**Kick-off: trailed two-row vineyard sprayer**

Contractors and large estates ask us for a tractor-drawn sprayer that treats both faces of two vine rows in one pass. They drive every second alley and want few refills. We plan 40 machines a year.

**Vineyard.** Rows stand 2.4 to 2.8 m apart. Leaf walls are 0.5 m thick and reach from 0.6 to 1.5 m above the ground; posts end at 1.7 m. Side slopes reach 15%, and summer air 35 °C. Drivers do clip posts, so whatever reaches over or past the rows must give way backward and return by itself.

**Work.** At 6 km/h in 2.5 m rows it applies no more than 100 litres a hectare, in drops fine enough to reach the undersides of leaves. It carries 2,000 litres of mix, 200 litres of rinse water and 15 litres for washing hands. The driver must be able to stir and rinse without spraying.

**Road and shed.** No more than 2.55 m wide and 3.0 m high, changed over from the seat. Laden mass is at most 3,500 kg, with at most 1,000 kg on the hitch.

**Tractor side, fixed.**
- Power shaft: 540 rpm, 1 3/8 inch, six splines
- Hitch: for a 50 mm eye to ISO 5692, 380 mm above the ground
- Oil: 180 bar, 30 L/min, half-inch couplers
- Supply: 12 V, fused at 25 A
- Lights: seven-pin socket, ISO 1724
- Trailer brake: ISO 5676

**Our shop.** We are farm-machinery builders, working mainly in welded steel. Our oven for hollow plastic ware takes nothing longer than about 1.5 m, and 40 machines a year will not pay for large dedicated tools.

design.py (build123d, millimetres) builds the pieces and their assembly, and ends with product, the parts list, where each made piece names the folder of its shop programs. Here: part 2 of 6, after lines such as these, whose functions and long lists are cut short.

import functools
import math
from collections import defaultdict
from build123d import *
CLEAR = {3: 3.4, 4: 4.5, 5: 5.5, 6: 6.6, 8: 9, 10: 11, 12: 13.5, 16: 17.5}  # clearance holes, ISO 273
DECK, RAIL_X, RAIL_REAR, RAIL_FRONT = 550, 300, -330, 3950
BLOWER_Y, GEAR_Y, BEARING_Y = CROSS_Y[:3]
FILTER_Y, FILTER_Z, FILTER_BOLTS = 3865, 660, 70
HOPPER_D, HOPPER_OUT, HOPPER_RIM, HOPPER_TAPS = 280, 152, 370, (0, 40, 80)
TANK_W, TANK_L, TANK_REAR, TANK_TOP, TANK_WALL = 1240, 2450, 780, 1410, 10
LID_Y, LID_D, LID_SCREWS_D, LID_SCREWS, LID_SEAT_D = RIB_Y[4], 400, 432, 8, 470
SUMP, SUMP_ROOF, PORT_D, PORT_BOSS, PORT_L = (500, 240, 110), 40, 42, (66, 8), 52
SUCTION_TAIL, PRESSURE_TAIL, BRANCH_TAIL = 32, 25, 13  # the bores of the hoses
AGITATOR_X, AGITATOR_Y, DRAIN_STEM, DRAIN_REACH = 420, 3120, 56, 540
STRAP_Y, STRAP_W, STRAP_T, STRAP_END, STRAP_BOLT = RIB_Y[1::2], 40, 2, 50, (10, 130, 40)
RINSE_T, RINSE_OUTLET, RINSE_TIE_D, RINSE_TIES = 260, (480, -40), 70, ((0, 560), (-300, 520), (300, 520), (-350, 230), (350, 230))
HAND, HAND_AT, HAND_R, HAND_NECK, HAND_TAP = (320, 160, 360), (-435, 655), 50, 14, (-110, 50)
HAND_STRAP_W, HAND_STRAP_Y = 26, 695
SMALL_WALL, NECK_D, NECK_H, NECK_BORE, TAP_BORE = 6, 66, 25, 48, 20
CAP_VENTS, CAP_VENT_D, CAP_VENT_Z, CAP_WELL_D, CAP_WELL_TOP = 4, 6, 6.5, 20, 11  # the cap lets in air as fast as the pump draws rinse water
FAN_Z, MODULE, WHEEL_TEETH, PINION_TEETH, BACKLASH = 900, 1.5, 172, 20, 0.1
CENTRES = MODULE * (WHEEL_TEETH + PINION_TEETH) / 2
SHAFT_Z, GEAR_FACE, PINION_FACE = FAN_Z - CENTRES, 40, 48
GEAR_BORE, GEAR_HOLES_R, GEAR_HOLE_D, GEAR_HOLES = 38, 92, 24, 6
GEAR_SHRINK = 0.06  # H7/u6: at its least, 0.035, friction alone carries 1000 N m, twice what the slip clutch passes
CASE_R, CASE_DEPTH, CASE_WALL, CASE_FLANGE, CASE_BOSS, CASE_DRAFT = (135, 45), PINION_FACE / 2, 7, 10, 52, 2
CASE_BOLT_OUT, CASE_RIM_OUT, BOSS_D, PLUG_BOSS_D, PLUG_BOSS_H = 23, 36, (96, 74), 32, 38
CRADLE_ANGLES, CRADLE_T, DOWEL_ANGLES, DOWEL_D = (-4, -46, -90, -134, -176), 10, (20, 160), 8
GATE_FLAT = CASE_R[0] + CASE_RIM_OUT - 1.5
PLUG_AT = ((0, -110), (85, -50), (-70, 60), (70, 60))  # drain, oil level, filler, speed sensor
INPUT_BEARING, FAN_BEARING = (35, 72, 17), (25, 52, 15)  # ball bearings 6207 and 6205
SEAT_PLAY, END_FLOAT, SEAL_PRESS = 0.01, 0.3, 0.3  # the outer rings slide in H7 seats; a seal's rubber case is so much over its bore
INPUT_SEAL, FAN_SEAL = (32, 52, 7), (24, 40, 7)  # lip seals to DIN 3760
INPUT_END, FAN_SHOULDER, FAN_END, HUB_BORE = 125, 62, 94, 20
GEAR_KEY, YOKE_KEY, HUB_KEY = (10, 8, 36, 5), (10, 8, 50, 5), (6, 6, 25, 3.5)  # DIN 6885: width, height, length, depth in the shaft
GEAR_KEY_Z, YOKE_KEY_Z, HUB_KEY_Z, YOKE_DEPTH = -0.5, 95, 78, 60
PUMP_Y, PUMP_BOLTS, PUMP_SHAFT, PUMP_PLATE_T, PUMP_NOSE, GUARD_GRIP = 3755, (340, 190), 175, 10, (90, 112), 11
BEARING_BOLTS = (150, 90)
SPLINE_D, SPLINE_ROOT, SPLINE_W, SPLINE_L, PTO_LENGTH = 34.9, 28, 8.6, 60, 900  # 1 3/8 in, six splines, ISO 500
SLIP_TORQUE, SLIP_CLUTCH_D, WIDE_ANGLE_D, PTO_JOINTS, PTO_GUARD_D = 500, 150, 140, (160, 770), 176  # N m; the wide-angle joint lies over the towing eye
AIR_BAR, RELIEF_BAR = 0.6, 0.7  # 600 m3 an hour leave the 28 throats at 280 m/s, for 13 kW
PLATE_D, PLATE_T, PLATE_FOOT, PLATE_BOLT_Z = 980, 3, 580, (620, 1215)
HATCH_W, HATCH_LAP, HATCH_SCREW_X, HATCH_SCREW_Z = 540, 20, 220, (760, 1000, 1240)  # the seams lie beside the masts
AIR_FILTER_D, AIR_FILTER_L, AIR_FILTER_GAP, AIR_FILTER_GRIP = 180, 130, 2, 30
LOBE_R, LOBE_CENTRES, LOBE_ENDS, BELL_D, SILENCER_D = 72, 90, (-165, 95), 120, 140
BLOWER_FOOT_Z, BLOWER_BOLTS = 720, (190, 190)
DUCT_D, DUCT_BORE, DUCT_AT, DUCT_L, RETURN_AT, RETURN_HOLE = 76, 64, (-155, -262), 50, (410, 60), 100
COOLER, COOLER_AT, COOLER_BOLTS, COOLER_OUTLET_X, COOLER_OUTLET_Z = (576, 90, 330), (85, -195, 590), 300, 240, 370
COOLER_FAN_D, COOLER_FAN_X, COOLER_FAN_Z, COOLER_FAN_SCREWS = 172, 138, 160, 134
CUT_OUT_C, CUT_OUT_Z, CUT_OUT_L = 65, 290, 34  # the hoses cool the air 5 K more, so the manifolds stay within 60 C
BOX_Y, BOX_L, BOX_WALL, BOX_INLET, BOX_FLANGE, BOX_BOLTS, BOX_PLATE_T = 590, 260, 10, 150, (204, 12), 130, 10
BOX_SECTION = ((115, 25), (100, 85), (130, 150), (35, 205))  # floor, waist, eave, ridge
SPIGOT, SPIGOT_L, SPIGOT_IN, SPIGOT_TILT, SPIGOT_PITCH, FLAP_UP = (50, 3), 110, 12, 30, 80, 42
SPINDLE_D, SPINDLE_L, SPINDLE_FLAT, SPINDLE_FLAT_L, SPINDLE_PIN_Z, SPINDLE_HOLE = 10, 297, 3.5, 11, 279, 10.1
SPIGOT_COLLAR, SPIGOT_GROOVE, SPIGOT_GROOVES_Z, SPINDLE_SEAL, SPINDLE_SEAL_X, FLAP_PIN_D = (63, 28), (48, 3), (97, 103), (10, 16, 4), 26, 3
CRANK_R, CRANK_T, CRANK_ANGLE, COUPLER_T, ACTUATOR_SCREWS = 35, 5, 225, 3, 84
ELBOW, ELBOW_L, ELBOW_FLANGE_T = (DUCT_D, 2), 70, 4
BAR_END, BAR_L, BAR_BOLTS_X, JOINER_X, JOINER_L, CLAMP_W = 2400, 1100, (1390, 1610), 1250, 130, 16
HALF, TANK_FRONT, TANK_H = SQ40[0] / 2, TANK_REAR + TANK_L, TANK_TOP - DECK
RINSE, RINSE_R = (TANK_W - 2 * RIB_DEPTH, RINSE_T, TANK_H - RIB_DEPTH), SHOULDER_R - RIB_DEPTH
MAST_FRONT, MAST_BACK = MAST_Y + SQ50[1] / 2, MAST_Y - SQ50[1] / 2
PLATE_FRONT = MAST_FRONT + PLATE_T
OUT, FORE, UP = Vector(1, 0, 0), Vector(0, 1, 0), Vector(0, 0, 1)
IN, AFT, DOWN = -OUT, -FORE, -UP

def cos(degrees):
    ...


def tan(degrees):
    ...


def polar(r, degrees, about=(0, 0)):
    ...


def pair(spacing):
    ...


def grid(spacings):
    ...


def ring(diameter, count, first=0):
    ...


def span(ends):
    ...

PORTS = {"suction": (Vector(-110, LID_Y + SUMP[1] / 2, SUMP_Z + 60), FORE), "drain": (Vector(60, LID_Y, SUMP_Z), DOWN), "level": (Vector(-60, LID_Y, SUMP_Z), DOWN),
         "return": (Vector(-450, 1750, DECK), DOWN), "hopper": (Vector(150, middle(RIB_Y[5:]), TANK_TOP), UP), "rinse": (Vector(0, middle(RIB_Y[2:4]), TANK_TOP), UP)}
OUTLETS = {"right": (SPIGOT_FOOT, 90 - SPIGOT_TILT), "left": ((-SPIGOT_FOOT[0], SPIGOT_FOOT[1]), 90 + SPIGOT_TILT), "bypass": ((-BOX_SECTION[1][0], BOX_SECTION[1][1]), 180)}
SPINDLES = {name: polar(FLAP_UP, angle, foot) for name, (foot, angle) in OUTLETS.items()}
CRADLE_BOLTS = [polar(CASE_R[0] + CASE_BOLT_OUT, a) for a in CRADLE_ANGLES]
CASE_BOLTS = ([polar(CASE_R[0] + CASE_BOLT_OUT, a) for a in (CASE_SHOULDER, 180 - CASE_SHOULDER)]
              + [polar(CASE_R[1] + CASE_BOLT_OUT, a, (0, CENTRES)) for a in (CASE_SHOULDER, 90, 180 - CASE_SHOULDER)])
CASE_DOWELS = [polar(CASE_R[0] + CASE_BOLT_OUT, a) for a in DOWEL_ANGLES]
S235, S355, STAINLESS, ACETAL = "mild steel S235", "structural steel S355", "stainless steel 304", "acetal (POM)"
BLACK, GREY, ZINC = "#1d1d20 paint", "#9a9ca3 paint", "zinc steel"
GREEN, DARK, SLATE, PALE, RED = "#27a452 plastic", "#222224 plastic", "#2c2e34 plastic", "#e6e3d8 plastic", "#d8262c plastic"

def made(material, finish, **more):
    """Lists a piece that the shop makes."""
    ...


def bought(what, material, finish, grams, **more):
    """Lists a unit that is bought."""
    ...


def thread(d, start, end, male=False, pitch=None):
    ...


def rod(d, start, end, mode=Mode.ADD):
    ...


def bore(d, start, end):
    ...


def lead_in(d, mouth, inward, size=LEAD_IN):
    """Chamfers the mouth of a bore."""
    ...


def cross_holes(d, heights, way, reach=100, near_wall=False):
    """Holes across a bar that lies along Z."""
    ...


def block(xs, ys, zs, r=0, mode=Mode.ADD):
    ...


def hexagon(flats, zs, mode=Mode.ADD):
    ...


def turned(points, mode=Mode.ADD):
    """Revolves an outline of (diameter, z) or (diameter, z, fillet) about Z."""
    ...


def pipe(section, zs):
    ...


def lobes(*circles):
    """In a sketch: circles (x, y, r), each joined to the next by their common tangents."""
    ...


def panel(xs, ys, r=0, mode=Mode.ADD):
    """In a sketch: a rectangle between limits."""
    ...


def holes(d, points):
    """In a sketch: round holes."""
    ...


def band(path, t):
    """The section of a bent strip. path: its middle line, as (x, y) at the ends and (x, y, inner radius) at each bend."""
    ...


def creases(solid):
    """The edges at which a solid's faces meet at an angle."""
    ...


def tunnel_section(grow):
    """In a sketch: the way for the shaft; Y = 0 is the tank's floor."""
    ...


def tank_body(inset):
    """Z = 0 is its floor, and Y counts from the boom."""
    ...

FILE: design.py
TANK_BOSSES = [(at + DOWN * DECK + way * PORT_BOSS[1], at + DOWN * DECK - way * TANK_WALL) for at, way in PORTS.values()]


@bought("sprayer tank 2000 L, rotomoulded in one piece, with ribs, shaft tunnel, sump and threaded bosses", "HDPE", GREEN, 118000,
        threads=[thread(PORT_D, *ends, pitch=2) for ends in TANK_BOSSES])
def make_main_tank():
    """It comes from a tank moulder, as it is too large for the shop's oven."""
    with BuildPart() as part:
        add(tank_body(0))
        add(tank_body(TANK_WALL), mode=Mode.SUBTRACT)
        for ends in TANK_BOSSES:
            rod(PORT_BOSS[0], *ends)
            bore(PORT_D, *ends)
        for x in pair(2 * AGITATOR_X):
            bore(PORT_D + 1, (x, AGITATOR_Y, 0), (x, AGITATOR_Y, TANK_WALL))
        for d, (x, y) in [(LID_D, (0, 0))] + [(3, at) for at in ring(LID_SCREWS_D, LID_SCREWS, 22.5)]:
            bore(d, (x, LID_Y + y, TANK_H - TANK_WALL), (x, LID_Y + y, TANK_H))
    return part.part


@functools.cache
def small_tank_body(size, shoulder, neck_z, inset, tunnel=False):
    """Y is up, and Z runs through its thickness. In the tall one, moulded tubes tie the two flat walls together."""
    w, thick, h = size
    with BuildPart() as part:
        with BuildSketch() as face:
            panel(pair(w - 2 * inset), (inset, h - inset))
            fillet(face.vertices().group_by(Axis.Y)[-1], shoulder - inset)
            if tunnel:
                with BuildSketch(mode=Mode.SUBTRACT):
                    tunnel_section(inset)
                holes(RINSE_TIE_D + 2 * inset, RINSE_TIES)
            fillet(face.vertices().group_by(Axis.Y)[0], 40 - inset)
        extrude(amount=thick / 2 - inset, both=True)
        fillet(creases(part.part), 22 - inset)
        rod(NECK_D - 2 * inset, (0, h - 20, neck_z), (0, h + NECK_H - inset, neck_z))
        rims = creases(part.part)
        fillet([e for e in rims if e.center().Y < h + 1], 3 + inset)
        fillet(creases(part.part), 8 - inset)
    return part.part


def small_tank(size, shoulder, neck_z, tunnel=False):
    add(small_tank_body(size, shoulder, neck_z, 0, tunnel))
    add(small_tank_body(size, shoulder, neck_z, SMALL_WALL, tunnel), mode=Mode.SUBTRACT)
    bore(NECK_BORE, (0, size[2] + NECK_H, neck_z), (0, size[2], neck_z))


@made("HDPE", GREEN)
def make_rinse_tank():
    with BuildPart() as part:
        small_tank(RINSE, RINSE_R, 0, tunnel=True)
        for x in pair(2 * RINSE_OUTLET[0]):
            bore(PRESSURE_TAIL, (x, 0, RINSE_OUTLET[1]), (x, 20, RINSE_OUTLET[1]))
    return part.part


@made("HDPE", "#4fd070 plastic")
def make_hand_wash_tank():
    with BuildPart() as part:
        small_tank(HAND, HAND_R, HAND_NECK)
        bore(TAP_BORE, (*HAND_TAP, HAND[1] / 2), (*HAND_TAP, HAND[1] / 2 - 20))
    return part.part


def strap_path(size, radius):
    """A strap's middle line over a tank; it ends above the floor, so that its bolts can draw it down."""
    side, top = (size[0] + STRAP_T) / 2, size[2] + STRAP_T / 2
    return [(side, STRAP_END), (side, top, radius), (-side, top, radius), (-side, STRAP_END)]


TANK_STRAP, HAND_STRAP = strap_path(RINSE, RINSE_R), strap_path(HAND, HAND_R)


@made(S235, BLACK)
def make_tank_strap():
    """Three lie in the main tank's grooves, and one on the rinse tank."""
    with BuildPart() as part:
        extrude(band(TANK_STRAP, STRAP_T), amount=STRAP_W / 2, both=True)
    return part.part


@made(S235, BLACK)
def make_hand_wash_strap():
    with BuildPart() as part:
        extrude(band(HAND_STRAP, STRAP_T), amount=HAND_STRAP_W / 2, both=True)
    return part.part


@bought("weld-on threaded end M10x130", S235, ZINC, 75, threads=[thread(STRAP_BOLT[0], (0, 0, -10), (0, 0, STRAP_BOLT[2] - STRAP_BOLT[1]), True)])
def make_strap_bolt():
    """Its flat is welded on a strap's end, which is Z = 0; its nut takes up 20 mm each way."""
    d, length, flat = STRAP_BOLT
    with BuildPart() as part:
        turned([(0, flat - length), (d - 1.6, flat - length), (d, flat - length + 0.8), (d, 4), (0, 4)])
        block((-d / 2, 0), pair(2 * d), (0, flat))
    return part.part


# ---------------------------------------------------------------- tank fittings and pump
TANK_LID = "tank lid 400 mm with ring, gasket, vent and basket filter"
PUMP = "diaphragm pump, four heads, 106 L/min, 50 bar, 550 rpm, splined through shaft, pulsation damper"
DRAIN_VALVE = "drain ball valve 1 1/4 in with gasket and push-on extension lever"
CENTRE_BEARING = "centre bearing for cardan shafts: two sealed ball bearings in a footed housing, through shaft 1 3/8 in six splines"
PORT_THREAD = [thread(PORT_D, (0, 0, 0), (0, 0, -16), True, 2)]
AGITATOR_L, INLET_TAIL_Z = 70, 32


@bought(TANK_LID, "PP", DARK, 600, threads=[thread(LID_D - 10, (0, 0, 4), (0, 0, 22), pitch=6)])
def make_lid_ring():
    with BuildPart() as part:
        turned([(LID_D - 20, -14), (LID_D - 1, -14), (LID_D - 1, 0), (LID_D + 56, 0), (LID_D + 56, 6),
                (LID_D + 6, 6), (LID_D + 6, 22), (LID_D - 10, 22), (LID_D - 10, -8), (LID_D - 20, -8)])
        for x, y in ring(LID_SCREWS_D, LID_SCREWS, 22.5):
            bore(CLEAR[4], (x, y, 0), (x, y, 6))
    return part.part


@bought(TANK_LID, "PP", "#c8c8c0 plastic", 700)
def make_basket_filter():
    with BuildPart() as part:
        turned([(0, -250), (300, -250), (LID_D - 30, -8), (LID_D - 11, -8), (LID_D - 11, -4), (LID_D - 36, -4), (295, -247), (0, -247)])
        for x, y in ring(200, 8):
            bore(50, (x, y, -250), (x, y, -240))
    return part.part


@bought(TANK_LID, "PP", DARK, 900, threads=[thread(LID_D - 10, (0, 0, 4), (0, 0, 22), True, 6)])
def make_tank_lid():
    with BuildPart() as part:
        turned([(8, 2), (LID_D - 40, 2), (LID_D - 40, -4), (LID_D - 10, -4), (LID_D - 10, 22), (LID_D + 10, 22), (LID_D + 10, 28), (90, 32), (80, 44), (8, 44)])
        for side in (-1, 1):
            block(sorted((side * 70, side * 170)), pair(14), (28, 46), 6)
    return part.part


def tank_port(tail, passage):
    """A fitting with its gasket, which screws into a boss whose face is Z = 0."""
    hexagon(50, (0, 12))
    turned([(0, -16), (PORT_D, -16), (PORT_D, 0), (tail, 0), (tail, PORT_L), (0, PORT_L)])
    if passage:
        bore(passage, (0, 0, -16), (0, 0, PORT_L))


@bought("tank outlet 1 1/4 in with gasket and 32 mm hose tail", "PP", DARK, 70, threads=PORT_THREAD)
def make_sump_outlet():
    with BuildPart() as part:
        tank_port(SUCTION_TAIL, SUCTION_TAIL - 6)
    return part.part


@bought("tank inlet 1 1/4 in with gasket and 25 mm hose tail", "PP", DARK, 70, threads=PORT_THREAD)
def make_return_inlet():
    with BuildPart() as part:
        tank_port(PRESSURE_TAIL, PRESSURE_TAIL - 5)
    return part.part


@bought("tank inlet 1 1/4 in with gasket, non-return valve and 25 mm elbow hose tail", "PP", DARK, 120, threads=PORT_THREAD)
def make_hopper_inlet():
    """It ends in the tank's roof, 80 mm over the full tank's level, so that nothing can run or siphon back to the hopper."""
    with BuildPart() as part:
        tank_port(36, 0)
        rod(PRESSURE_TAIL, (0, 0, INLET_TAIL_Z), (PORT_L, 0, INLET_TAIL_Z))
        bore(PRESSURE_TAIL - 5, (0, 0, -16), (0, 0, PORT_L - 5))
        bore(PRESSURE_TAIL - 5, (0, 0, INLET_TAIL_Z), (PORT_L, 0, INLET_TAIL_Z))
    return part.part


@bought("rotating tank rinse head, 20 L/min, 1 1/4 in with gasket and 13 mm hose tail", "PP", DARK, 160, threads=PORT_THREAD)
def make_rinse_head():
    with BuildPart() as part:
        tank_port(22, 0)
        turned([(0, -170), (36, -170, 12), (36, -130), (20, -120), (20, -16), (0, -16)])
        rod(BRANCH_TAIL, (0, 0, PORT_L - 14), (PORT_L, 0, PORT_L - 14))
    return part.part


@bought("venturi agitator, 3 mm jet, with bulkhead fitting, gasket and 13 mm hose tail", "PP", DARK, 260, threads=[thread(PORT_D, (0, 0, -4), (0, 0, -32), True, 2)])
def make_agitator():
    """Z = 0 is the inside of the floor."""
    with BuildPart() as part:
        turned([(0, -AGITATOR_L), (BRANCH_TAIL, -AGITATOR_L), (BRANCH_TAIL, -32), (PORT_D, -32), (PORT_D, 0), (66, 0), (66, 6), (26, 6), (26, 40), (0, 40)])
        rod(40, (0, -20, 40), (0, 130, 40))
        bore(26, (0, 20, 40), (0, 130, 40))
        bore(20, (-20, 32, 40), (20, 32, 40))
        bore(3, (0, 0, 40), (0, 20, 40))
        bore(9, (0, 0, -AGITATOR_L), (0, 0, 44))
    return part.part


@bought("hydrostatic level sensor 0 to 150 mbar, 5 V, 1 1/4 in with gasket", STAINLESS, "steel", 220, threads=PORT_THREAD)
def make_level_sensor():
    with BuildPart() as part:
        tank_port(30, 0)
    return part.part


@bought(DRAIN_VALVE, "PP", DARK, 260, threads=PORT_THREAD)
def make_drain_valve():
    with BuildPart() as part:
        tank_port(44, 0)
        turned([(0, DRAIN_STEM - 22), (56, DRAIN_STEM - 22, 6), (56, DRAIN_STEM + 22, 6), (38, DRAIN_STEM + 22), (38, DRAIN_STEM + 36), (0, DRAIN_STEM + 36)])
        bore(12, (10, 0, DRAIN_STEM), (30, 0, DRAIN_STEM))
    return part.part


@bought(DRAIN_VALVE, STAINLESS, "steel", 260)
def make_drain_lever():
    """It is worked from the machine's side, well away from the outflow."""
    with BuildPart() as part:
        rod(12, (0, 0, 10), (0, 0, DRAIN_REACH))
        rod(16, (-50, 0, DRAIN_REACH), (50, 0, DRAIN_REACH))
    return part.part


@bought("bulkhead nut 1 1/4 in", "PP", DARK, 30, threads=[thread(PORT_D, (0, 0, 0), (0, 0, 16), pitch=2)])
def make_port_nut():
    with BuildPart() as part:
        hexagon(55, (0, 16))
        rod(68, (0, 0, 0), (0, 0, 4))
        bore(PORT_D, (0, 0, 0), (0, 0, 16))
    return part.part


@bought("vented push-in tank cap 48 mm, with side vents for 150 L/min of air", "rubber EPDM", DARK, 40)
def make_tank_cap():
    with BuildPart() as part:
        barb = [(NECK_BORE - 2, -12), (NECK_BORE + 3.5, -SMALL_WALL - 1), (NECK_BORE + 1.5, -SMALL_WALL)]
        well = [(0, CAP_WELL_TOP), (CAP_WELL_D, CAP_WELL_TOP), (CAP_WELL_D, 2)]
        turned([*well, (NECK_BORE - 8, 2), (NECK_BORE - 8, -12), *barb, (NECK_BORE + 1.5, 0), (NECK_D + 6, 0), (NECK_D + 6, 14, 4), (0, 14)])
        with PolarLocations(0, CAP_VENTS):  # under a closed top, which keeps dirt and spray out
            bore(CAP_VENT_D, (0, 0, CAP_VENT_Z), (NECK_D, 0, CAP_VENT_Z))
    return part.part


@bought("tap 1/2 in with spin-weld flange", "HDPE", DARK, 50)
def make_tank_tap():
    with BuildPart() as part:
        turned([(10, -8), (TAP_BORE - 0.4, -8), (TAP_BORE - 0.4, 0), (32, 0), (32, 5), (22, 5), (22, 32), (16, 32), (16, 44), (10, 44)])
        rod(14, (0, -10, 20), (0, 14, 20))  # its plug, shut
        rod(8, (0, 9, 20), (0, 22, 20))
        block(pair(36), (18, 24), (16, 24))
    return part.part


@bought("hose tail 25 mm with spin-weld flange", "HDPE", DARK, 25)
def make_rinse_outlet():
    with BuildPart() as part:
        turned([(20, -SMALL_WALL), (PRESSURE_TAIL - 0.4, -SMALL_WALL), (PRESSURE_TAIL - 0.4, 0), (44, 0), (44, 5), (PRESSURE_TAIL, 5), (PRESSURE_TAIL, PORT_L), (20, PORT_L)])
    return part.part


def splines(zs, play=0, mode=Mode.ADD):
    with BuildSketch(Plane.XY.offset(zs[0])) as face:
        Circle(SPLINE_ROOT / 2 + play)
        for angle in (0, 60, 120):
            Rectangle(2 * SPLINE_D, SPLINE_W + 2 * play, rotation=angle)
        Circle(SPLINE_D / 2 + play, mode=Mode.INTERSECT)
    extrude(face.sketch, amount=span(zs), mode=mode)


PUMP_HIGH = SHAFT_Z - DECK - PUMP_PLATE_T
SUCTION_RING, PRESSURE_RING = 76, -76  # the pump's two manifolds, along its shaft
PUMP_TAILS = {"suction": (SUCTION_TAIL, Vector(-200, 0, SUCTION_RING)), "pressure": (PRESSURE_TAIL, Vector(200, 0, PRESSURE_RING)),
              "branch": (BRANCH_TAIL, Vector(200, -45, PRESSURE_RING))}


@bought(PUMP, "aluminium A380", "#a82820 paint", 17000)
def make_pump():
    """Z runs along its shaft, forward; Y is down. The front ring is its suction manifold; the rear ring feeds the valve bank and the hopper's taps."""
    with BuildPart() as part:
        half = [(60, 80), (35.1, 80), (35.1, PUMP_NOSE[1]), PUMP_NOSE, (PUMP_NOSE[0], 80), (170, 70, 10)]
        turned(half + [(d, -z, *r) for d, z, *r in reversed(half)])
        for angle in (45, 135, 225, 315):
            way = Vector(*polar(1, angle))
            rod(90, way * 70, way * 120)
            rod(128, way * 120, way * 158)
            rod(70, way * 158, way * 174)
            rod(40, way * 139 - UP * 92, way * 139 + UP * 92)
        for z in (PRESSURE_RING, SUCTION_RING):
            turned([(256, z - 11, 8), (300, z - 11, 8), (300, z + 11, 8), (256, z + 11, 8)])
        rod(40, (0, -80, 0), (0, -170, 0))
        with Locations(Plane((0, -170, 0), z_dir=AFT)):
            Cone(56, 36, 44, align=(Align.CENTER, Align.CENTER, Align.MIN))
        for tail, end in PUMP_TAILS.values():
            rod(tail, (math.copysign(134, end.X), end.Y, end.Z), end)
        for z in pair(PUMP_BOLTS[1]):
            block(pair(PUMP_BOLTS[0] + 40), (PUMP_HIGH - 8, PUMP_HIGH), (z - 18, z + 18))
            block(pair(70), (30, PUMP_HIGH), (z - 4, z + 4))
        for x, z in grid(PUMP_BOLTS):
            bore(CLEAR[10], (x, PUMP_HIGH - 8, z), (x, PUMP_HIGH, z))
    return part.part


def through_shaft():
    neck = PUMP_SHAFT - SPLINE_L
    rod(35, (0, 0, -neck), (0, 0, neck))
    rod(56, (0, 0, -79.8), (0, 0, 79.8))
    splines((-PUMP_SHAFT, PUMP_SHAFT))


@bought(PUMP, "alloy steel 42CrMo4", "steel", 2600)
def make_pump_shaft():
    with BuildPart() as part:
        through_shaft()
    return part.part


@bought(CENTRE_BEARING, "aluminium A356", "aluminium", 3800)
def make_centre_bearing():
    """Z runs along its shaft, and Y is down. Its noses take the guards' collars."""
    with BuildPart() as part:
        block(pair(BEARING_BOLTS[0] + 30), (PUMP_HIGH - 8, PUMP_HIGH), pair(BEARING_BOLTS[1] + 30))
        block(pair(50), (40, PUMP_HIGH), pair(BEARING_BOLTS[1]), 8)
        half = [(60, 80), (35.1, 80), (35.1, PUMP_NOSE[1]), PUMP_NOSE, (PUMP_NOSE[0], 80), (100, 70)]
        turned(half + [(d, -z) for d, z in reversed(half)])
        for x, z in grid(BEARING_BOLTS):
            bore(CLEAR[10], (x, PUMP_HIGH - 8, z), (x, PUMP_HIGH, z))
    return part.part


@bought(CENTRE_BEARING, "alloy steel 42CrMo4", "steel", 2600)
def make_centre_shaft():
    with BuildPart() as part:
        through_shaft()
    return part.part


@bought("suction filter 1 1/4 in, 50 mesh, with selector valve for spray or rinse water", "PP-GF30", DARK, 1400)
def make_suction_filter():
    """Z points away from its bracket, and Y up."""
    with BuildPart() as part:
        block(pair(FILTER_BOLTS + 30), pair(36), (0, 8), 6)
        block(pair(36), pair(30), (0, 40))
        rod(104, (0, -26, 84), (0, 34, 84))
        rod(92, (0, -200, 84), (0, -26, 84))
        rod(44, (-70, 6, 84), (110, 6, 84))
        rod(SUCTION_TAIL, (-110, 6, 84), (150, 6, 84))
        rod(PRESSURE_TAIL, (85, 6, 84), (85, 6, 140))
        rod(PRESSURE_TAIL, (85, 6, 84), (85, -60, 84))
        rod(14, (85, 6, 84), (85, 56, 84))
        block((10, 95), (48, 58), (76, 92))
        for x in pair(FILTER_BOLTS):
            bore(CLEAR[8], (x, 0, 0), (x, 0, 8))
    return part.part


HOPPER_FEED = (-20, 100)


@bought("induction hopper 15 L with lid, can rinser, bottom ball valve and non-return valve over its venturi, and taps for the venturi, two agitators and the rinse head",
        "HDPE", DARK, 4900)
def make_hopper():
    """Concentrate is poured in here, at waist height. Z points away from its bracket, and Y up."""
    low, out = Vector(0, -70, HOPPER_OUT), Vector(0, 0, HOPPER_OUT)
    with BuildPart() as part:
        with BuildPart(mode=Mode.PRIVATE) as bowl:
            turned([(0, -70), (44, -70), (44, 30), (HOPPER_D, 150, 30), (HOPPER_D, HOPPER_RIM - 14), (HOPPER_D + 12, HOPPER_RIM - 14),
                    (HOPPER_D + 12, HOPPER_RIM, 5), (0, HOPPER_RIM + 8)])
            turned([(0, 40), (44, 40), (HOPPER_D - 10, 156), (HOPPER_D - 10, HOPPER_RIM - 6), (0, HOPPER_RIM - 6)], Mode.SUBTRACT)
        add(Plane(out, z_dir=FORE) * bowl.part)
        block(pair(FILTER_BOLTS + 30), pair(36), (0, 8), 6)
        block(pair(36), pair(30), (0, HOPPER_OUT))
        rod(BRANCH_TAIL, (*HOPPER_FEED, 12), (*HOPPER_FEED, HOPPER_OUT - 60))
        rod(48, low + IN * 90, low + OUT * 100)
        rod(PRESSURE_TAIL, low, low + IN * 130)
        rod(64, low + FORE * 22, low + FORE * 54)  # the bottom valve, shut
        rod(16, low + FORE * 38, low + (0, 38, 48))
        block((-10, 80), (low.Y + 30, low.Y + 46), (HOPPER_OUT + 42, HOPPER_OUT + 50))
        rod(24, low + IN * 50, low + (-50, 0, 34))  # the venturi's tap
        block((-55, -45), (low.Y - 40, low.Y + 8), (HOPPER_OUT + 30, HOPPER_OUT + 40))
        for x in HOPPER_TAPS:
            rod(BRANCH_TAIL, low + OUT * x, low + (x, -80, 0))
            rod(24, low + (x, -36, -14), low + (x, -36, 30))
            block((x - 5, x + 5), (-140, -96), (HOPPER_OUT + 28, HOPPER_OUT + 38))
        for x in pair(FILTER_BOLTS):
            bore(CLEAR[8], (x, 0, 0), (x, 0, 8))
    return part.part


# ---------------------------------------------------------------- drive line
PTO_SHAFT = ("guarded wide-angle cardan shaft, size 4, telescopic, 1 3/8 in six splines: 80 degree constant-velocity joint and lock pin at the tractor, "
             f"friction clutch of {SLIP_TORQUE} N m with freewheel and clamp yoke at the pump")
REAR_CARDAN = "guarded cardan shaft, size 4, six-spline yoke with lock pin to 32 mm keyed clamp yoke"
FRONT_CARDAN = "guarded cardan shaft, size 4, six splines: clamp yoke at the rear, lock pin at the front"
YOKE_OUT, CARDAN_REAR = PUMP_SHAFT - SPLINE_L, GEAR_Y + INPUT_END - YOKE_DEPTH
CARDAN_L, FRONT_CARDAN_L = BEARING_Y - YOKE_OUT - CARDAN_REAR, PUMP_Y - BEARING_Y - 2 * YOKE_OUT  # the longer one whirls at 2900 rpm


def cardan_shaft(length):
    half = [(0, 0), (62, 0), (62, 64), (86, 72), (86, 150), (44, 170)]
    turned(half + [(d, length - z) for d, z in reversed(half)])
    splines((length - SPLINE_L - 1, length), 0.05, Mode.SUBTRACT)


def cardan_guard(length, rear, front):
    """The shaft turns in its two bearing rings. At each end a collar, given as (bore, how far past the yoke), is clamped on a housing's nose."""
    def half(collar):
        outside = [(d + 6, -out) for d, out in collar] + [(112, 20), (108, 160), (64, 200)]
        inside = [(d, -out) for d, out in collar] + [(108, 20), (104, 158), (60, 197), (44.4, 197), (44.4, 212), (60, 212)]
        return inside[::-1] + outside

    turned(half(rear) + [(d, length - z) for d, z in reversed(half(front))])


PUMP_COLLAR = [(PUMP_NOSE[0] + 0.04, YOKE_OUT - PUMP_NOSE[1] + on) for on in (GUARD_GRIP, 0)]
GEARBOX_COLLAR = [(BOSS_D[0] + 0.04 + 2 * on * tan(CASE_DRAFT), INPUT_END - YOKE_DEPTH - CASE_BOSS + on) for on in (GUARD_GRIP, 0)]


@bought(PTO_SHAFT, "steel C45", "blackened steel", 15500)
def make_power_shaft():
    """The wide-angle joint takes the turn at even speed. The clutch slips before the drive line is harmed, and lets the blower run down."""
    cross, wide = PTO_JOINTS
    with BuildPart() as part:
        turned([(0, 0), (62, 0), (62, 40), (SLIP_CLUTCH_D, 40, 4), (SLIP_CLUTCH_D, 100, 4), (62, 110), (86, cross - 40), (86, cross + 40), (44, cross + 60),
                (44, wide - 120), (86, wide - 100), (86, wide - 40), (WIDE_ANGLE_D, wide - 30, 8), (WIDE_ANGLE_D, wide + 30, 8), (86, wide + 40),
                (86, wide + 80), (62, wide + 90), (62, PTO_LENGTH), (0, PTO_LENGTH)])
        for zs in ((0, SPLINE_L + 1), (PTO_LENGTH - SPLINE_L - 1, PTO_LENGTH)):
            splines(zs, 0.05, Mode.SUBTRACT)
    return part.part

@bought(PTO_SHAFT, "HDPE", "#e2b818 plastic", 1900)
def make_power_shaft_guard():
    cross, wide = PTO_JOINTS
    bells = [(PTO_GUARD_D, 30), (PTO_GUARD_D, 110), (112, cross + 45), (64, cross + 90), (64, wide - 150), (112, wide - 105), (PTO_GUARD_D, wide - 45), (PTO_GUARD_D, PTO_LENGTH - 20)]
    lining = [(d - 5, z) for d, z in bells]
    rings = [(d, z + dz) for z in (cross + 95, wide - 170) for d, dz in ((59, 0), (44.4, 0), (44.4, 15), (59, 15))]
    with BuildPart() as part:
        turned([(d + 6, -out) for d, out in PUMP_COLLAR] + bells + (lining[:4] + rings + lining[4:])[::-1]
               + [(d, -out) for d, out in reversed(PUMP_COLLAR)])
    return part.part


@bought(REAR_CARDAN, "steel C45", "blackened steel", 9500)
def make_cardan_shaft():
    with BuildPart() as part:
        cardan_shaft(CARDAN_L)
        bore(INPUT_SEAL[0] + 0.04, (0, 0, 0), (0, 0, YOKE_DEPTH))
        block((0, INPUT_SEAL[0] / 2 + YOKE_KEY[1] - YOKE_KEY[3] + 0.3), pair(YOKE_KEY[0] + 0.04), (0, YOKE_DEPTH), mode=Mode.SUBTRACT)
    return part.part


@bought(REAR_CARDAN, "HDPE", DARK, 1300)
def make_cardan_guard():
    with BuildPart() as part:
        cardan_guard(CARDAN_L, GEARBOX_COLLAR, PUMP_COLLAR)
    return part.part


@bought(FRONT_CARDAN, "steel C45", "blackened steel", 11500)
def make_front_cardan_shaft():
    with BuildPart() as part:
        cardan_shaft(FRONT_CARDAN_L)
        splines((0, SPLINE_L + 1), 0.05, Mode.SUBTRACT)
    return part.part


@bought(FRONT_CARDAN, "HDPE", DARK, 1500)
def make_front_cardan_guard():
    with BuildPart() as part:
        cardan_guard(FRONT_CARDAN_L, PUMP_COLLAR, PUMP_COLLAR)
    return part.part


def case_outline(out, zs, draft):
    """A slab in the shape of the gear case, so far outside its cavity."""
    with BuildSketch(Plane.XY.offset(zs[0])) as face:
        lobes((0, 0, CASE_R[0] + out), (0, CENTRES, CASE_R[1] + out))
    return extrude(face.sketch, amount=span(zs), taper=draft, mode=Mode.PRIVATE)


@functools.cache
def gearbox_casting(stock=0):
    """A half of the gear case as cast, with so much stock on its joint face, which is Z = 0. The power shaft is at the origin."""
    top, lean = CASE_DEPTH + CASE_WALL, stock * tan(CASE_DRAFT)
    with BuildPart() as part:
        add(case_outline(CASE_RIM_OUT + lean, (-stock, CASE_FLANGE), CASE_DRAFT))
        add(case_outline(CASE_WALL + 0.5, (CASE_FLANGE, top), CASE_DRAFT))
        for at, d, high in [((0, 0), BOSS_D[0], CASE_BOSS), ((0, CENTRES), BOSS_D[1], CASE_BOSS)] + [(at, PLUG_BOSS_D, PLUG_BOSS_H) for at in PLUG_AT]:
            with Locations((*at, top)):
                Cone(d / 2 + (high - top) * tan(CASE_DRAFT), d / 2, high - top, align=(Align.CENTER, Align.CENTER, Align.MIN))
        fillet([e for e in part.edges() if abs(e.center().Z - top) < 0.01], 3)
        fillet([e for f in part.faces().filter_by(Axis.Z) if abs(f.center().Z - CASE_FLANGE) < 0.01 for e in f.inner_wires()[0].edges()], 3)
        cavity = case_outline(lean, (-stock, CASE_DEPTH), CASE_DRAFT)
        add(cavity.fillet(3, cavity.edges().group_by(Axis.Z)[-1]), mode=Mode.SUBTRACT)
    return part.part


CASE_SEATS = [((0, 0), INPUT_BEARING, INPUT_SEAL), ((0, CENTRES), FAN_BEARING, FAN_SEAL)]


@made("aluminium A356", "aluminium")
def make_gearbox_half():
    """Two hold the gears and 0.3 litres of oil."""
    # The liquid gasket between them is not drawn
    with BuildPart() as part:
        add(gearbox_casting())
        split(bisect_by=Plane(AFT * GATE_FLAT, z_dir=FORE), keep=Keep.TOP)
        for at, bearing, seal in CASE_SEATS:
            bore(bearing[1] + SEAT_PLAY, (*at, 0), (*at, CASE_DEPTH + bearing[2] + END_FLOAT / 2))
            bore(seal[1], (*at, 0), (*at, CASE_BOSS))
            lead_in(bearing[1], (*at, CASE_DEPTH), UP)
        for d, points in ((CLEAR[8], CRADLE_BOLTS + CASE_BOLTS), (DOWEL_D, CASE_DOWELS), (16, PLUG_AT)):
            for at in points:
                bore(d, (*at, 0), (*at, CASE_BOSS))
    return part.part


def teeth(count, zs):
    """Involute teeth of 20 degrees, with a gap on +X."""
    pitch = MODULE * count / 2
    base, root, tip = pitch * cos(20), pitch - 1.25 * MODULE, pitch + MODULE

    def half_gap(r):
        pressure = math.acos(min(base / r, 1))
        return math.degrees((math.pi * MODULE / 2 + BACKLASH) / 2 / pitch - (tan(20) - math.radians(20)) + math.tan(pressure) - pressure)

    low, step = max(base, root), 360 / count
    with BuildLine() as tooth:
        for gap, side in ((0, 1), (step, -1)):
            ThreePointArc(*[polar(r, gap + side * half_gap(r)) for r in (low, (2 * low + tip) / 3, tip)])
            if low > root:
                Line(*[polar(r, gap + side * half_gap(low)) for r in (root, low)])
        Line(polar(tip, half_gap(tip)), polar(tip, step - half_gap(tip)))
        Line(polar(root, -half_gap(low)), polar(root, half_gap(low)))
    rim = Wire([edge.rotate(Axis.Z, k * step) for k in range(count) for edge in tooth.edges()])
    extrude(Face(rim).moved(Pos(0, 0, zs[0])), amount=span(zs), dir=UP)


def keyseat(key, d, z):
    """A seat for a round-ended key, on the shaft's +X side."""
    with BuildSketch(Plane((d / 2 - key[3], 0, z), x_dir=UP, z_dir=OUT)) as face:
        SlotOverall(key[2], key[0])
    extrude(face.sketch, amount=d, mode=Mode.SUBTRACT)


def keyway_top(key, d):
    return d / 2 + key[1] - key[3] + 0.3


def shaft(*steps, square=()):
    """The outline of a stepped shaft from (z, diameter) at the start of each step, and the z of its end. Ends and steps have lead-ins, but for those that stay square."""
    *steps, end = steps
    points = [(0, steps[0][0]), (steps[0][1] - 1.6, steps[0][0]), (steps[0][1], steps[0][0] + 0.8)]
    for (_, before), (z, d) in zip(steps, steps[1:]):
        small, large = sorted((before, d))
        lead = 0 if z in square else min(0.6, (large - small) / 2)
        step = dict.fromkeys([(small, z), (round(large - 2 * lead, 6), z), (large, z + math.copysign(lead, d - before))])
        points += step if d > before else reversed(step)
    return points + [(steps[-1][1], end - 0.8), (steps[-1][1] - 1.6, end), (0, end)]


INPUT_JOURNAL, FAN_JOURNAL = INPUT_BEARING[0] + 0.01, FAN_BEARING[0] + 0.01  # k5
INPUT_SHAFT = shaft((-CASE_DEPTH - INPUT_BEARING[2], INPUT_JOURNAL), (-CASE_DEPTH, GEAR_BORE + GEAR_SHRINK), (GEAR_FACE / 2, 44), (CASE_DEPTH, INPUT_JOURNAL),
                    (CASE_DEPTH + INPUT_BEARING[2], INPUT_SEAL[0]), INPUT_END)
PINION_SHAFT = shaft((-CASE_DEPTH - FAN_BEARING[2], FAN_JOURNAL), (-CASE_DEPTH, MODULE * (PINION_TEETH + 2)), (CASE_DEPTH, FAN_JOURNAL),
                     (CASE_DEPTH + FAN_BEARING[2], FAN_SEAL[0]), (FAN_SHOULDER, HUB_BORE - 0.02), FAN_END, square=pair(PINION_FACE))


@made("alloy steel 42CrMo4", "steel")
def make_input_shaft():
    with BuildPart() as part:
        turned(INPUT_SHAFT)
        keyseat(GEAR_KEY, GEAR_BORE, GEAR_KEY_Z)
        keyseat(YOKE_KEY, INPUT_SEAL[0], YOKE_KEY_Z)
    return part.part


@made("case-hardening steel 16MnCr5", "steel")
def make_pinion_shaft():
    with BuildPart() as part:
        turned(PINION_SHAFT)
        bore(2 * FAN_BEARING[1], (0, 0, -PINION_FACE / 2), (0, 0, PINION_FACE / 2))
        teeth(PINION_TEETH, pair(PINION_FACE))
        keyseat(HUB_KEY, HUB_BORE, HUB_KEY_Z)
    return part.part


@made("case-hardening steel 16MnCr5", "steel")
def make_gear_wheel():
    """It is warmed to 150 C, which keeps its case hard, and shrunk over the key on its shaft, which is chilled in liquid nitrogen. The speed sensor counts its six holes."""
    with BuildPart() as part:
        teeth(WHEEL_TEETH, pair(GEAR_FACE))
        with BuildSketch():
            Circle(GEAR_BORE / 2)
            panel((0, keyway_top(GEAR_KEY, GEAR_BORE)), pair(GEAR_KEY[0]))
            with PolarLocations(GEAR_HOLES_R, GEAR_HOLES):
                Circle(GEAR_HOLE_D / 2)
        extrude(amount=GEAR_FACE, both=True, mode=Mode.SUBTRACT)
        for z, inward in zip(pair(GEAR_FACE), (UP, DOWN)):
            lead_in(GEAR_BORE, UP * z, inward)
    return part.part


@made("steel C45", "steel")
def make_gear_spacer():
    with BuildPart() as part:
        pipe((45, 3.35), (0, CASE_DEPTH - GEAR_FACE / 2))
    return part.part


def key(size):
    with BuildSketch() as face:
        SlotOverall(size[2], size[0])
    extrude(face.sketch, amount=size[1])


@bought("parallel key DIN 6885 A 10x8x36", "steel C45", "steel", 21)
def make_gear_key():
    with BuildPart() as part:
        key(GEAR_KEY)
    return part.part


@bought("parallel key DIN 6885 A 10x8x50", "steel C45", "steel", 30)
def make_yoke_key():
    with BuildPart() as part:
        key(YOKE_KEY)
    return part.part


@bought("parallel key DIN 6885 A 6x6x25", "steel C45", "steel", 7)
def make_hub_key():
    with BuildPart() as part:
        key(HUB_KEY)
    return part.part


def bearing_ring(size, outer):
    # The balls are drawn as a tongue of the outer ring that runs in the inner ring's groove
    d, across, width = size
    race, land = d + 0.32 * (across - d), width / 4
    lip = across - (race - d)
    if outer:
        half = [(race - 2.9, land + 0.02), (race + 0.1, land + 0.02), (race + 0.1, 0.3), (lip, 0.3), (lip, 0), (across - 2, 0), (across, 1)]
    else:
        half = [(d, 1), (d + 2, 0), (race, 0), (race, land), (race - 3, land)]
    turned(half + [(dia, width - z) for dia, z in reversed(half)])


@bought("ball bearing 6207 C3", "bearing steel 100Cr6", "steel", 100)
def make_input_inner_ring():
    with BuildPart() as part:
        bearing_ring(INPUT_BEARING, False)
    return part.part


@bought("ball bearing 6207 C3", "bearing steel 100Cr6", "steel", 190)
def make_input_outer_ring():
    with BuildPart() as part:
        bearing_ring(INPUT_BEARING, True)
    return part.part


@bought("ball bearing 6205 C3", "bearing steel 100Cr6", "steel", 45)
def make_fan_inner_ring():
    with BuildPart() as part:
        bearing_ring(FAN_BEARING, False)
    return part.part


@bought("ball bearing 6205 C3", "bearing steel 100Cr6", "steel", 85)
def make_fan_outer_ring():
    with BuildPart() as part:
        bearing_ring(FAN_BEARING, True)
    return part.part


def lip_seal(size, blind=False):
    # Its steel cup and the thin rubber skin that the bore squeezes are drawn as one
    d, across, width = size
    lip = [(0, width), (0, width - 2)] if blind else [(d + 3, width), (d, 2), (d, 1), (d + 4, 1), (d + 6, width - 2)]
    turned([(across - 4, width - 2), (across - 4, 0), (across - 1, 0), (across + SEAL_PRESS, 1), (across + SEAL_PRESS, width)] + lip)


@bought("shaft seal DIN 3760 32x52x7", "rubber NBR", "black rubber", 18)
def make_input_seal():
    with BuildPart() as part:
        lip_seal(INPUT_SEAL)
    return part.part


@bought("shaft seal DIN 3760 24x40x7", "rubber NBR", "black rubber", 11)
def make_fan_seal():
    with BuildPart() as part:
        lip_seal(FAN_SEAL)
    return part.part


@bought("sealing end cap 52x7", "rubber NBR", "black rubber", 22)
def make_input_end_cap():
    with BuildPart() as part:
        lip_seal(INPUT_SEAL, blind=True)
    return part.part


@bought("sealing end cap 40x7", "rubber NBR", "black rubber", 14)
def make_fan_end_cap():
    with BuildPart() as part:
        lip_seal(FAN_SEAL, blind=True)
    return part.part


@bought("oil plug DIN 910 M16x1.5 with sealing ring", "steel C45", ZINC, 35, threads=[thread(16, (0, 0, 0), (0, 0, -12), True, 1.5)])
def make_oil_plug():
    with BuildPart() as part:
        turned([(0, -12), (16, -12), (16, 0), (21, 0), (21, 3), (0, 3)])
        hexagon(17, (3, 9))
    return part.part


@bought("filler plug M16x1.5 with baffled breather and sealing ring", "brass C360", "brass", 45, threads=[thread(16, (0, 0, 0), (0, 0, -12), True, 1.5)])
def make_breather():
    with BuildPart() as part:
        turned([(4, -12), (16, -12), (16, 0), (21, 0), (21, 3), (14, 3), (14, 12), (20, 12), (20, 20, 2), (4, 20)])
        hexagon(17, (3, 9))
        bore(4, (0, 0, 0), (0, 0, 20))
    return part.part


@bought("inductive speed sensor M16x1.5, 12 V, oil-tight", STAINLESS, "steel", 60, threads=[thread(16, (0, 0, 0), (0, 0, -14), True, 1.5)])
def make_speed_sensor():
    reach = PLUG_BOSS_H - GEAR_FACE / 2 - 2
    with BuildPart() as part:
        turned([(0, -reach), (13, -reach), (13, -14), (16, -14), (16, 26), (0, 26)])
        hexagon(22, (0, 7))
    return part.part


# ---------------------------------------------------------------- blower and cooler
BLOWER = (f"three-lobe blower, 2.5 L a turn, {AIR_BAR} bar at 4800 rpm, with silencer, relief valve set to {RELIEF_BAR} bar, "
          "elastic coupling and electromagnetic clutch 12 V 40 W")
HUB_FACE, AIR_FILTER_Y = GEAR_Y - FAN_SHOULDER - 1 - BLOWER_Y, MAST_FRONT - PLATE_T - AIR_FILTER_GAP
CLUTCH_TERMINAL = Vector(BELL_D / 2 + 12, LOBE_ENDS[1] + 30, 0)


@bought(BLOWER, "aluminium A356", GREY, 29000)
def make_blower():
    """Its origin lies on its driven rotor, over the middle of its foot; Y is forward and Z up. Its clutch is the drive's neutral."""
    foot, (x, z), bell_end = BLOWER_FOOT_Z - FAN_Z, DUCT_AT, GEAR_Y - CASE_BOSS - 2 - BLOWER_Y
    inlet_end, outlet_end, throat = AIR_FILTER_Y - AIR_FILTER_GRIP - BLOWER_Y, PLATE_FRONT - DUCT_L - BLOWER_Y, Vector(x, -45, -LOBE_CENTRES / 2)
    with BuildPart() as part:
        for grow, ends in [(0, LOBE_ENDS)] + [(5, (y, y + 6)) for y in range(LOBE_ENDS[0] + 25, LOBE_ENDS[1] - 40, 36)]:
            with BuildSketch(Plane.XZ.offset(-ends[0])):
                lobes((0, 0, LOBE_R + grow), (0, -LOBE_CENTRES, LOBE_R + grow))
            extrude(amount=span(ends), dir=FORE)
        block(pair(BLOWER_BOLTS[0] + 30), pair(BLOWER_BOLTS[1] + 30), (foot, foot + 12), 12)
        block(pair(70), pair(BLOWER_BOLTS[1]), (foot, -LOBE_CENTRES))
        rod(BELL_D, (0, 0, 0), (0, bell_end, 0))
        rod(16, FORE * CLUTCH_TERMINAL.Y, CLUTCH_TERMINAL)
        rod(DUCT_D, (0, 0, 0), (0, inlet_end, 0))
        rod(70, throat + IN * 38, throat + IN * x)
        rod(DUCT_D, throat + UP * 40, (x, throat.Y, z))
        rod(50, throat, throat + UP * 100)  # the relief valve
        rod(SILENCER_D, (x, LOBE_ENDS[0] + 10, z), (x, LOBE_ENDS[1] - 15, z))
        rod(DUCT_D, (x, 0, z), (x, outlet_end, z))
        bore(DUCT_BORE, (x, 0, z), (x, outlet_end, z))
        bore(DUCT_BORE, (0, LOBE_ENDS[0] + 20, 0), (0, inlet_end, 0))
        bore(50.1, (0, HUB_FACE - 40, 0), (0, bell_end, 0))
        bore(92, (0, HUB_FACE - 70.2, 0), (0, HUB_FACE - 39.8, 0))
        for at in grid(BLOWER_BOLTS):
            bore(CLEAR[10], (*at, foot), (*at, foot + 12))
    return part.part


@bought(BLOWER, "steel C45", "steel", 2000)
def make_blower_coupling():
    """It slides on the pinion shaft's key; Z = 0 is its face."""
    deep = FAN_END - FAN_SHOULDER + 2
    with BuildPart() as part:
        turned([(HUB_BORE + 1, 0), (50, 0), (50, 40), (90, 40), (90, 70), (0, 70), (0, deep), (HUB_BORE, deep), (HUB_BORE, 0.5)])
        block((0, keyway_top(HUB_KEY, HUB_BORE)), pair(HUB_KEY[0] + 0.04), (0, deep), mode=Mode.SUBTRACT)
    return part.part


def plate_outline(xs):
    """In a sketch: the part of the round plate that lies between these limits; the blower's inlet is the origin."""
    Circle(PLATE_D / 2)
    panel(xs, (PLATE_FOOT - FAN_Z, PLATE_D), mode=Mode.INTERSECT)


@made(S235, GREY)
def make_fan_plate():
    """It shields the blower and its drive, and unscrews to the rear between the masts, to let blower and gearbox out. Z points to the rear."""
    with BuildPart() as part:
        with BuildSketch():
            plate_outline(pair(HATCH_W))
            holes(DUCT_D + 10, [(0, 0), DUCT_AT])
            holes(CLEAR[8], [(x, z - FAN_Z) for x in pair(2 * HATCH_SCREW_X) for z in HATCH_SCREW_Z])
        extrude(amount=PLATE_T / 2, both=True)
    return part.part


def plate_wing(*hose_holes):
    """A side of the round plate, bolted to the front of a mast; weld nuts on its tabs take the middle's screws."""
    edge = HATCH_W / 2 - HATCH_LAP
    with BuildSketch() as face:
        plate_outline((edge, PLATE_D))
        for z in HATCH_SCREW_Z:
            lobes((HATCH_SCREW_X, z - FAN_Z, 15), (edge + 15, z - FAN_Z, 15))
        holes(CLEAR[8], [(HATCH_SCREW_X, z - FAN_Z) for z in HATCH_SCREW_Z])
        holes(CLEAR[10], [(RAIL_X, z - FAN_Z) for z in PLATE_BOLT_Z])
        for at in hose_holes:
            holes(RETURN_HOLE, [at])
    extrude(face.sketch, amount=PLATE_T / 2, both=True)


@made(S235, GREY)
def make_right_wing():
    with BuildPart() as part:
        plate_wing(RETURN_AT)
    return part.part


@made(S235, GREY)
def make_left_wing():
    with BuildPart() as part:
        plate_wing()
    return part.part


@bought("dry air filter 180 mm, 600 m3/h, with cover, centre stud and band clamp for a 76 mm pipe", "steel DC01", BLACK, 2200,
        threads=[thread(10, (0, 0, AIR_FILTER_L - 4), (0, 0, AIR_FILTER_L + 7), True)])
def make_air_filter():
    """Air enters by the slots in its side, and passes the element inside them."""
    d, top, grip = AIR_FILTER_D, AIR_FILTER_L, AIR_FILTER_GRIP
    with BuildPart() as part:
        turned([(DUCT_D, 0), (d - 6, 0), (d - 6, top - 22), (d, top - 22), (d, top, 8), (128, top), (120, top - 4), (0, top - 4), (0, top - 8), (d - 10, top - 8),
                (d - 10, 3), (DUCT_D + 8, 3), (DUCT_D + 8, grip), (DUCT_D, grip)])
        pipe((d - 26, 4), (3, top - 8))
        rod(10, (0, 0, top - 4), (0, 0, top + 7))
        for angle in range(0, 360, 15):
            with Locations(Rot(0, 0, angle) * Pos(d / 2 - 4, 0, top / 2 - 8)):
                Box(8, 8, top - 50, mode=Mode.SUBTRACT)
    return part.part


@bought("flanged cap nut M10", STAINLESS, "steel", 25, threads=[thread(10, (0, 0, 0), (0, 0, 13))])
def make_filter_nut():
    """It holds the filter's cover."""
    with BuildPart() as part:
        turned([(0, 0), (32, 0), (32, 2), (15, 2), (15, 19, 7), (0, 19)])
        hexagon(17, (2, 11))
        bore(10, (0, 0, 0), (0, 0, 13))
    return part.part


DUCT_Y = (COOLER_AT[1] + COOLER[1] / 2 + 8, PLATE_FRONT - DUCT_L + 36)


@bought("air hose 75 mm bore", "rubber EPDM", "black rubber", 400)
def make_duct_hose():
    with BuildPart() as part:
        pipe((DUCT_D + 8, 4.5), (0, span(DUCT_Y)))
    return part.part


def band_clamp(d, wall, width):
    """A worm-drive band on what is d across."""
    pipe((d + 2 * wall, wall), pair(width))
    rod(11, (d / 2 + wall + 4, -14, 0), (d / 2 + wall + 4, 14, 0))


@bought("hose band clamp 70 to 90 mm", STAINLESS, "steel", 40)
def make_duct_clamp():
    with BuildPart() as part:
        band_clamp(DUCT_D + 8, 1, CLAMP_W)
    return part.part


@bought("hose band clamp 70 to 90 mm", STAINLESS, "steel", 40)
def make_return_clamp():
    # Drawn together with the hose wall that it squeezes
    with BuildPart() as part:
        band_clamp(DUCT_D, 4, CLAMP_W)
    return part.part


COOLER_FAN = "axial fan 12 V 40 W, 160 mm, sealed motor, with guard"
COOLER_FAN_POINTS = [(side * COOLER_FAN_X + x, COOLER_FAN_Z + y) for side in (-1, 1) for x, y in grid((COOLER_FAN_SCREWS, COOLER_FAN_SCREWS))]
CUT_OUT_AT = Vector(COOLER_OUTLET_X, CUT_OUT_Z, -COOLER[1] / 2)
COOLER_INLET = (DUCT_AT[0] - COOLER_AT[0], FAN_Z + DUCT_AT[1] - COOLER_AT[2])


@bought("air-to-air cooler, aluminium bar and plate, 576 x 330 x 90, 76 mm ports, sensor port M16x1.5", "aluminium 6061-T6", "#c9c4ba paint", 7500,
        threads=[thread(8, (x, 0, 0), (x, 14, 0)) for x in pair(COOLER_BOLTS)] + [thread(5, (x, y, COOLER[1] / 2), (x, y, COOLER[1] / 2 - 10)) for x, y in COOLER_FAN_POINTS]
        + [thread(16, CUT_OUT_AT, CUT_OUT_AT + UP * 12, pitch=1.5)])
def make_cooler():
    """Y is up from its foot, and Z points to the rear."""
    w, thick, h = COOLER
    with BuildPart() as part:
        with BuildSketch() as face:
            Polygon((-w / 2, 0), (w / 2, 0), (w / 2, h), (w / 2 - 100, h), (40, h - 40), (0, h - 75), (-40, h - 40), (100 - w / 2, h), (-w / 2, h), align=None)
            fillet(face.vertices(), 12)
        extrude(amount=thick / 2, both=True)
        rod(DUCT_D + 8, (COOLER_OUTLET_X, h - 10, 0), (COOLER_OUTLET_X, COOLER_OUTLET_Z + 48, 0))
        rod(DUCT_D, (COOLER_OUTLET_X, COOLER_OUTLET_Z, 0), (COOLER_OUTLET_X, COOLER_OUTLET_Z, -thick))
        rod(DUCT_D, (*COOLER_INLET, 0), (*COOLER_INLET, -thick / 2 - 45))
        block(pair(w - 16), (16, h - 84), pair(thick - 26), mode=Mode.SUBTRACT)
        bore(DUCT_BORE, (COOLER_OUTLET_X, 100, 0), (COOLER_OUTLET_X, COOLER_OUTLET_Z + 42, 0))
        bore(DUCT_BORE - 4, (COOLER_OUTLET_X, COOLER_OUTLET_Z, 0), (COOLER_OUTLET_X, COOLER_OUTLET_Z, -thick))
        bore(DUCT_BORE - 4, (*COOLER_INLET, 0), (*COOLER_INLET, -thick / 2 - 45))
        with BuildSketch(Plane.XY.offset(thick / 2)):
            with Locations([(x, h / 2 - 9) for x in range(12 - w // 2, w // 2, 12) if all(abs(x - px) > 7 for px, _ in COOLER_FAN_POINTS)]):
                Rectangle(6, h - 142)
        extrude(amount=-8, mode=Mode.SUBTRACT)
        for x in pair(COOLER_BOLTS):
            bore(8, (x, 0, 0), (x, 14, 0))
        for at in COOLER_FAN_POINTS:
            bore(5, (*at, thick / 2), (*at, thick / 2 - 10))
        bore(16, CUT_OUT_AT, CUT_OUT_AT + UP * thick / 2)
    return part.part


@bought(f"thermal cut-out switch M16x1.5 with sealing ring, normally closed, opens at {CUT_OUT_C} C, 12 V 10 A", "brass C360", "brass", 60,
        threads=[thread(16, (0, 0, 0), (0, 0, -12), True, 1.5)])
def make_thermal_switch():
    """It feels the air that leaves the cooler, and lies in series with the blower's clutch."""
    with BuildPart() as part:
        turned([(0, -36), (10, -36, 3), (10, -12), (16, -12), (16, 0), (18, 0), (18, CUT_OUT_L), (0, CUT_OUT_L)])
        hexagon(22, (0, 9))
    return part.part


@bought(COOLER_FAN, "PA6-GF30", DARK, 800)
def make_cooler_fan():
    with BuildPart() as part:
        with BuildSketch():
            for at in grid((COOLER_FAN_SCREWS, COOLER_FAN_SCREWS)):
                lobes((*at, 7), (at[0] * 0.8, at[1] * 0.8, 12))
            holes(COOLER_FAN_D - 8, [(0, 0)])
            holes(CLEAR[5], grid((COOLER_FAN_SCREWS, COOLER_FAN_SCREWS)))
        extrude(amount=4)
        pipe((COOLER_FAN_D, 4), (0, 38))
        with BuildSketch(Plane.XY.offset(34)):
            for d in range(92, COOLER_FAN_D - 8, 22)[::-1]:
                Circle(d / 2 + 1.5)
                Circle(d / 2 - 1.5, mode=Mode.SUBTRACT)
            for angle in range(0, 180, 30):
                Rectangle(COOLER_FAN_D - 4, 4, rotation=angle)
        extrude(amount=4)
        turned([(8.1, 28), (74, 28), (74, 56, 5), (0, 56), (0, 50), (16, 50), (16, 42), (8.1, 42)])
    return part.part


@bought(COOLER_FAN, "PA6-GF30", "#38383a plastic", 150)
def make_cooler_fan_rotor():
    with BuildPart() as part:
        turned([(0, 5), (64, 5), (64, 27), (8, 27), (8, 42.2), (14, 42.2), (14, 49.8), (0, 49.8)])
        for k in range(7):
            with Locations(Rot(0, 0, 360 * k / 7) * Pos(54, 0, 16) * Rot(30, 0, 0)):
                Box(48, 34, 2)
    return part.part


# ---------------------------------------------------------------- air compensator
SPIGOTS = [(name, y) for name in OUTLETS for y in (-SPIGOT_PITCH, 0, SPIGOT_PITCH) if name != "bypass" or y < 0]
FLAP_ACTUATOR = "quarter-turn actuator 12 V 15 W, 10 N m, worm gear, potentiometer and end switches"


def spigot_axis(name, y, length=0):
    foot, angle = OUTLETS[name]
    x, z = polar(length, angle, foot)
    return Vector(x, y, z)


def waisted_section(inset):
    floor, waist, eave, ridge = BOX_SECTION
    with BuildSketch() as face:
        with BuildLine():
            for side in (-1, 1):
                ThreePointArc(*[(side * x, z) for x, z in (floor, waist, eave)])
            Line((-floor[0], floor[1]), floor)
            Polyline(eave, ridge, (-ridge[0], ridge[1]), (-eave[0], eave[1]))
        make_face()
        fillet(face.vertices(), 14)
        if inset:
            offset(amount=-inset)
    return face.sketch


@functools.cache
def compensator_body(inset):
    """Y is up from the face of the inlet flange, and Z points to the rear."""
    with BuildPart() as part:
        extrude(waisted_section(inset), amount=BOX_L / 2 - inset, both=True)
        fillet(creases(part.part), 12 - inset)
    return part.part


@made("HDPE", SLATE)
def make_compensator():
    with BuildPart() as part:
        add(compensator_body(0))
        add(compensator_body(BOX_WALL), mode=Mode.SUBTRACT)
        bore(BOX_INLET, (0, 0, 0), (0, BOX_SECTION[0][1] + 2 * BOX_WALL, 0))
        for name, y in SPIGOTS:
            bore(SPIGOT[0], *[(p.X, p.Z, -p.Y) for p in (spigot_axis(name, y, length) for length in (-SPIGOT_IN, FLAP_UP))])
    return part.part


INLET_COLLAR = [(BOX_INLET, 0), (BOX_FLANGE[0], 0), BOX_FLANGE, (BOX_INLET + 20, BOX_FLANGE[1]), (BOX_INLET + 20, BOX_SECTION[0][1]), (BOX_INLET, BOX_SECTION[0][1])]


@made("HDPE", SLATE)
def make_inlet_collar():
    with BuildPart() as part:
        turned(INLET_COLLAR)
        for at in grid((BOX_BOLTS, BOX_BOLTS)):
            bore(7, (*at, 0), (*at, BOX_FLANGE[1]))
    return part.part


COLLAR_Z = [FLAP_UP + z for z in pair(SPIGOT_COLLAR[1])]


@made("HDPE", SLATE)
def make_spigot():
    """Z = 0 is the compensator's outside. Its collar holds a seal on each side of the spindle, and the clamp presses the hose into its grooves."""
    with BuildPart() as part:
        pipe(SPIGOT, (-SPIGOT_IN, SPIGOT_L))
        pipe((SPIGOT_COLLAR[0], span((SPIGOT[0], SPIGOT_COLLAR[0])) / 2), COLLAR_Z)
        for z in SPIGOT_GROOVES_Z:
            turned([(SPIGOT_GROOVE[0], z), (SPIGOT_COLLAR[0], z), (SPIGOT_COLLAR[0], z + SPIGOT_GROOVE[1]), (SPIGOT_GROOVE[0], z + SPIGOT_GROOVE[1])], Mode.SUBTRACT)
        cross_holes(SPINDLE_HOLE, [FLAP_UP], OUT)
        for way in (IN, OUT):
            bore(SPINDLE_SEAL[1], UP * FLAP_UP + way * SPINDLE_SEAL_X, UP * FLAP_UP + way * SPIGOT_COLLAR[0])
    return part.part


@bought("shaft seal 10x16x4", "rubber NBR", "black rubber", 1)
def make_spindle_seal():
    # Its steel cup, its rubber skin and its lip are drawn as one
    d, across, width = SPINDLE_SEAL
    with BuildPart() as part:
        turned([(across - 2, 0), (across - 0.6, 0), (across + SEAL_PRESS, 0.6), (across + SEAL_PRESS, width), (d + 1, width), (d - 0.4, 1.5), (d - 0.4, 1),
                (d + 1.6, 1), (d + 2.6, width - 1), (across - 2, width - 1)])
    return part.part


@made("HDPE", SLATE)
def make_spindle_plate():
    """Welded on each end of the compensator, it carries the spindles; the rear one carries the actuator too."""
    x, z = SPINDLES["right"]
    corners = [(x + ACTUATOR_SCREWS / 2, z), SPINDLES["left"], SPINDLES["bypass"], (60, 130)]
    with BuildPart() as part:
        with BuildSketch():
            lobes(*[(*at, 15) for at in corners + corners[:1]])
            Polygon(*corners, align=None)
            holes(SPINDLE_HOLE, SPINDLES.values())
            holes(6, [(x + dx, z) for dx in pair(ACTUATOR_SCREWS)])
        extrude(amount=BOX_PLATE_T / 2, both=True)
    return part.part


@made(S235, BLACK)
def make_elbow_flange():
    # The liquid gasket on both faces of the shelf is not drawn
    with BuildPart() as part:
        with BuildSketch():
            Circle(BOX_FLANGE[0] / 2)
            holes(ELBOW[0] - 2 * ELBOW[1], [(0, 0)])
            holes(CLEAR[6], grid((BOX_BOLTS, BOX_BOLTS)))
        extrude(amount=ELBOW_FLANGE_T / 2, both=True)
    return part.part


@made(S235, BLACK)
def make_elbow_leg():
    """Two make the mitred elbow that turns the cooled air up into the compensator."""
    with BuildPart() as part:
        pipe(ELBOW, (0, ELBOW_L + ELBOW[0]))
        split(bisect_by=Plane(UP * ELBOW_L, z_dir=IN + UP), keep=Keep.BOTTOM)
    return part.part


def flatted_hole(zs, play):
    with BuildSketch(Plane.XY.offset(zs[0])) as face:
        Circle(SPINDLE_D / 2 + play)
        panel((SPINDLE_FLAT + play, SPINDLE_D), pair(2 * SPINDLE_D), mode=Mode.SUBTRACT)
    extrude(face.sketch, amount=span(zs), mode=Mode.SUBTRACT)
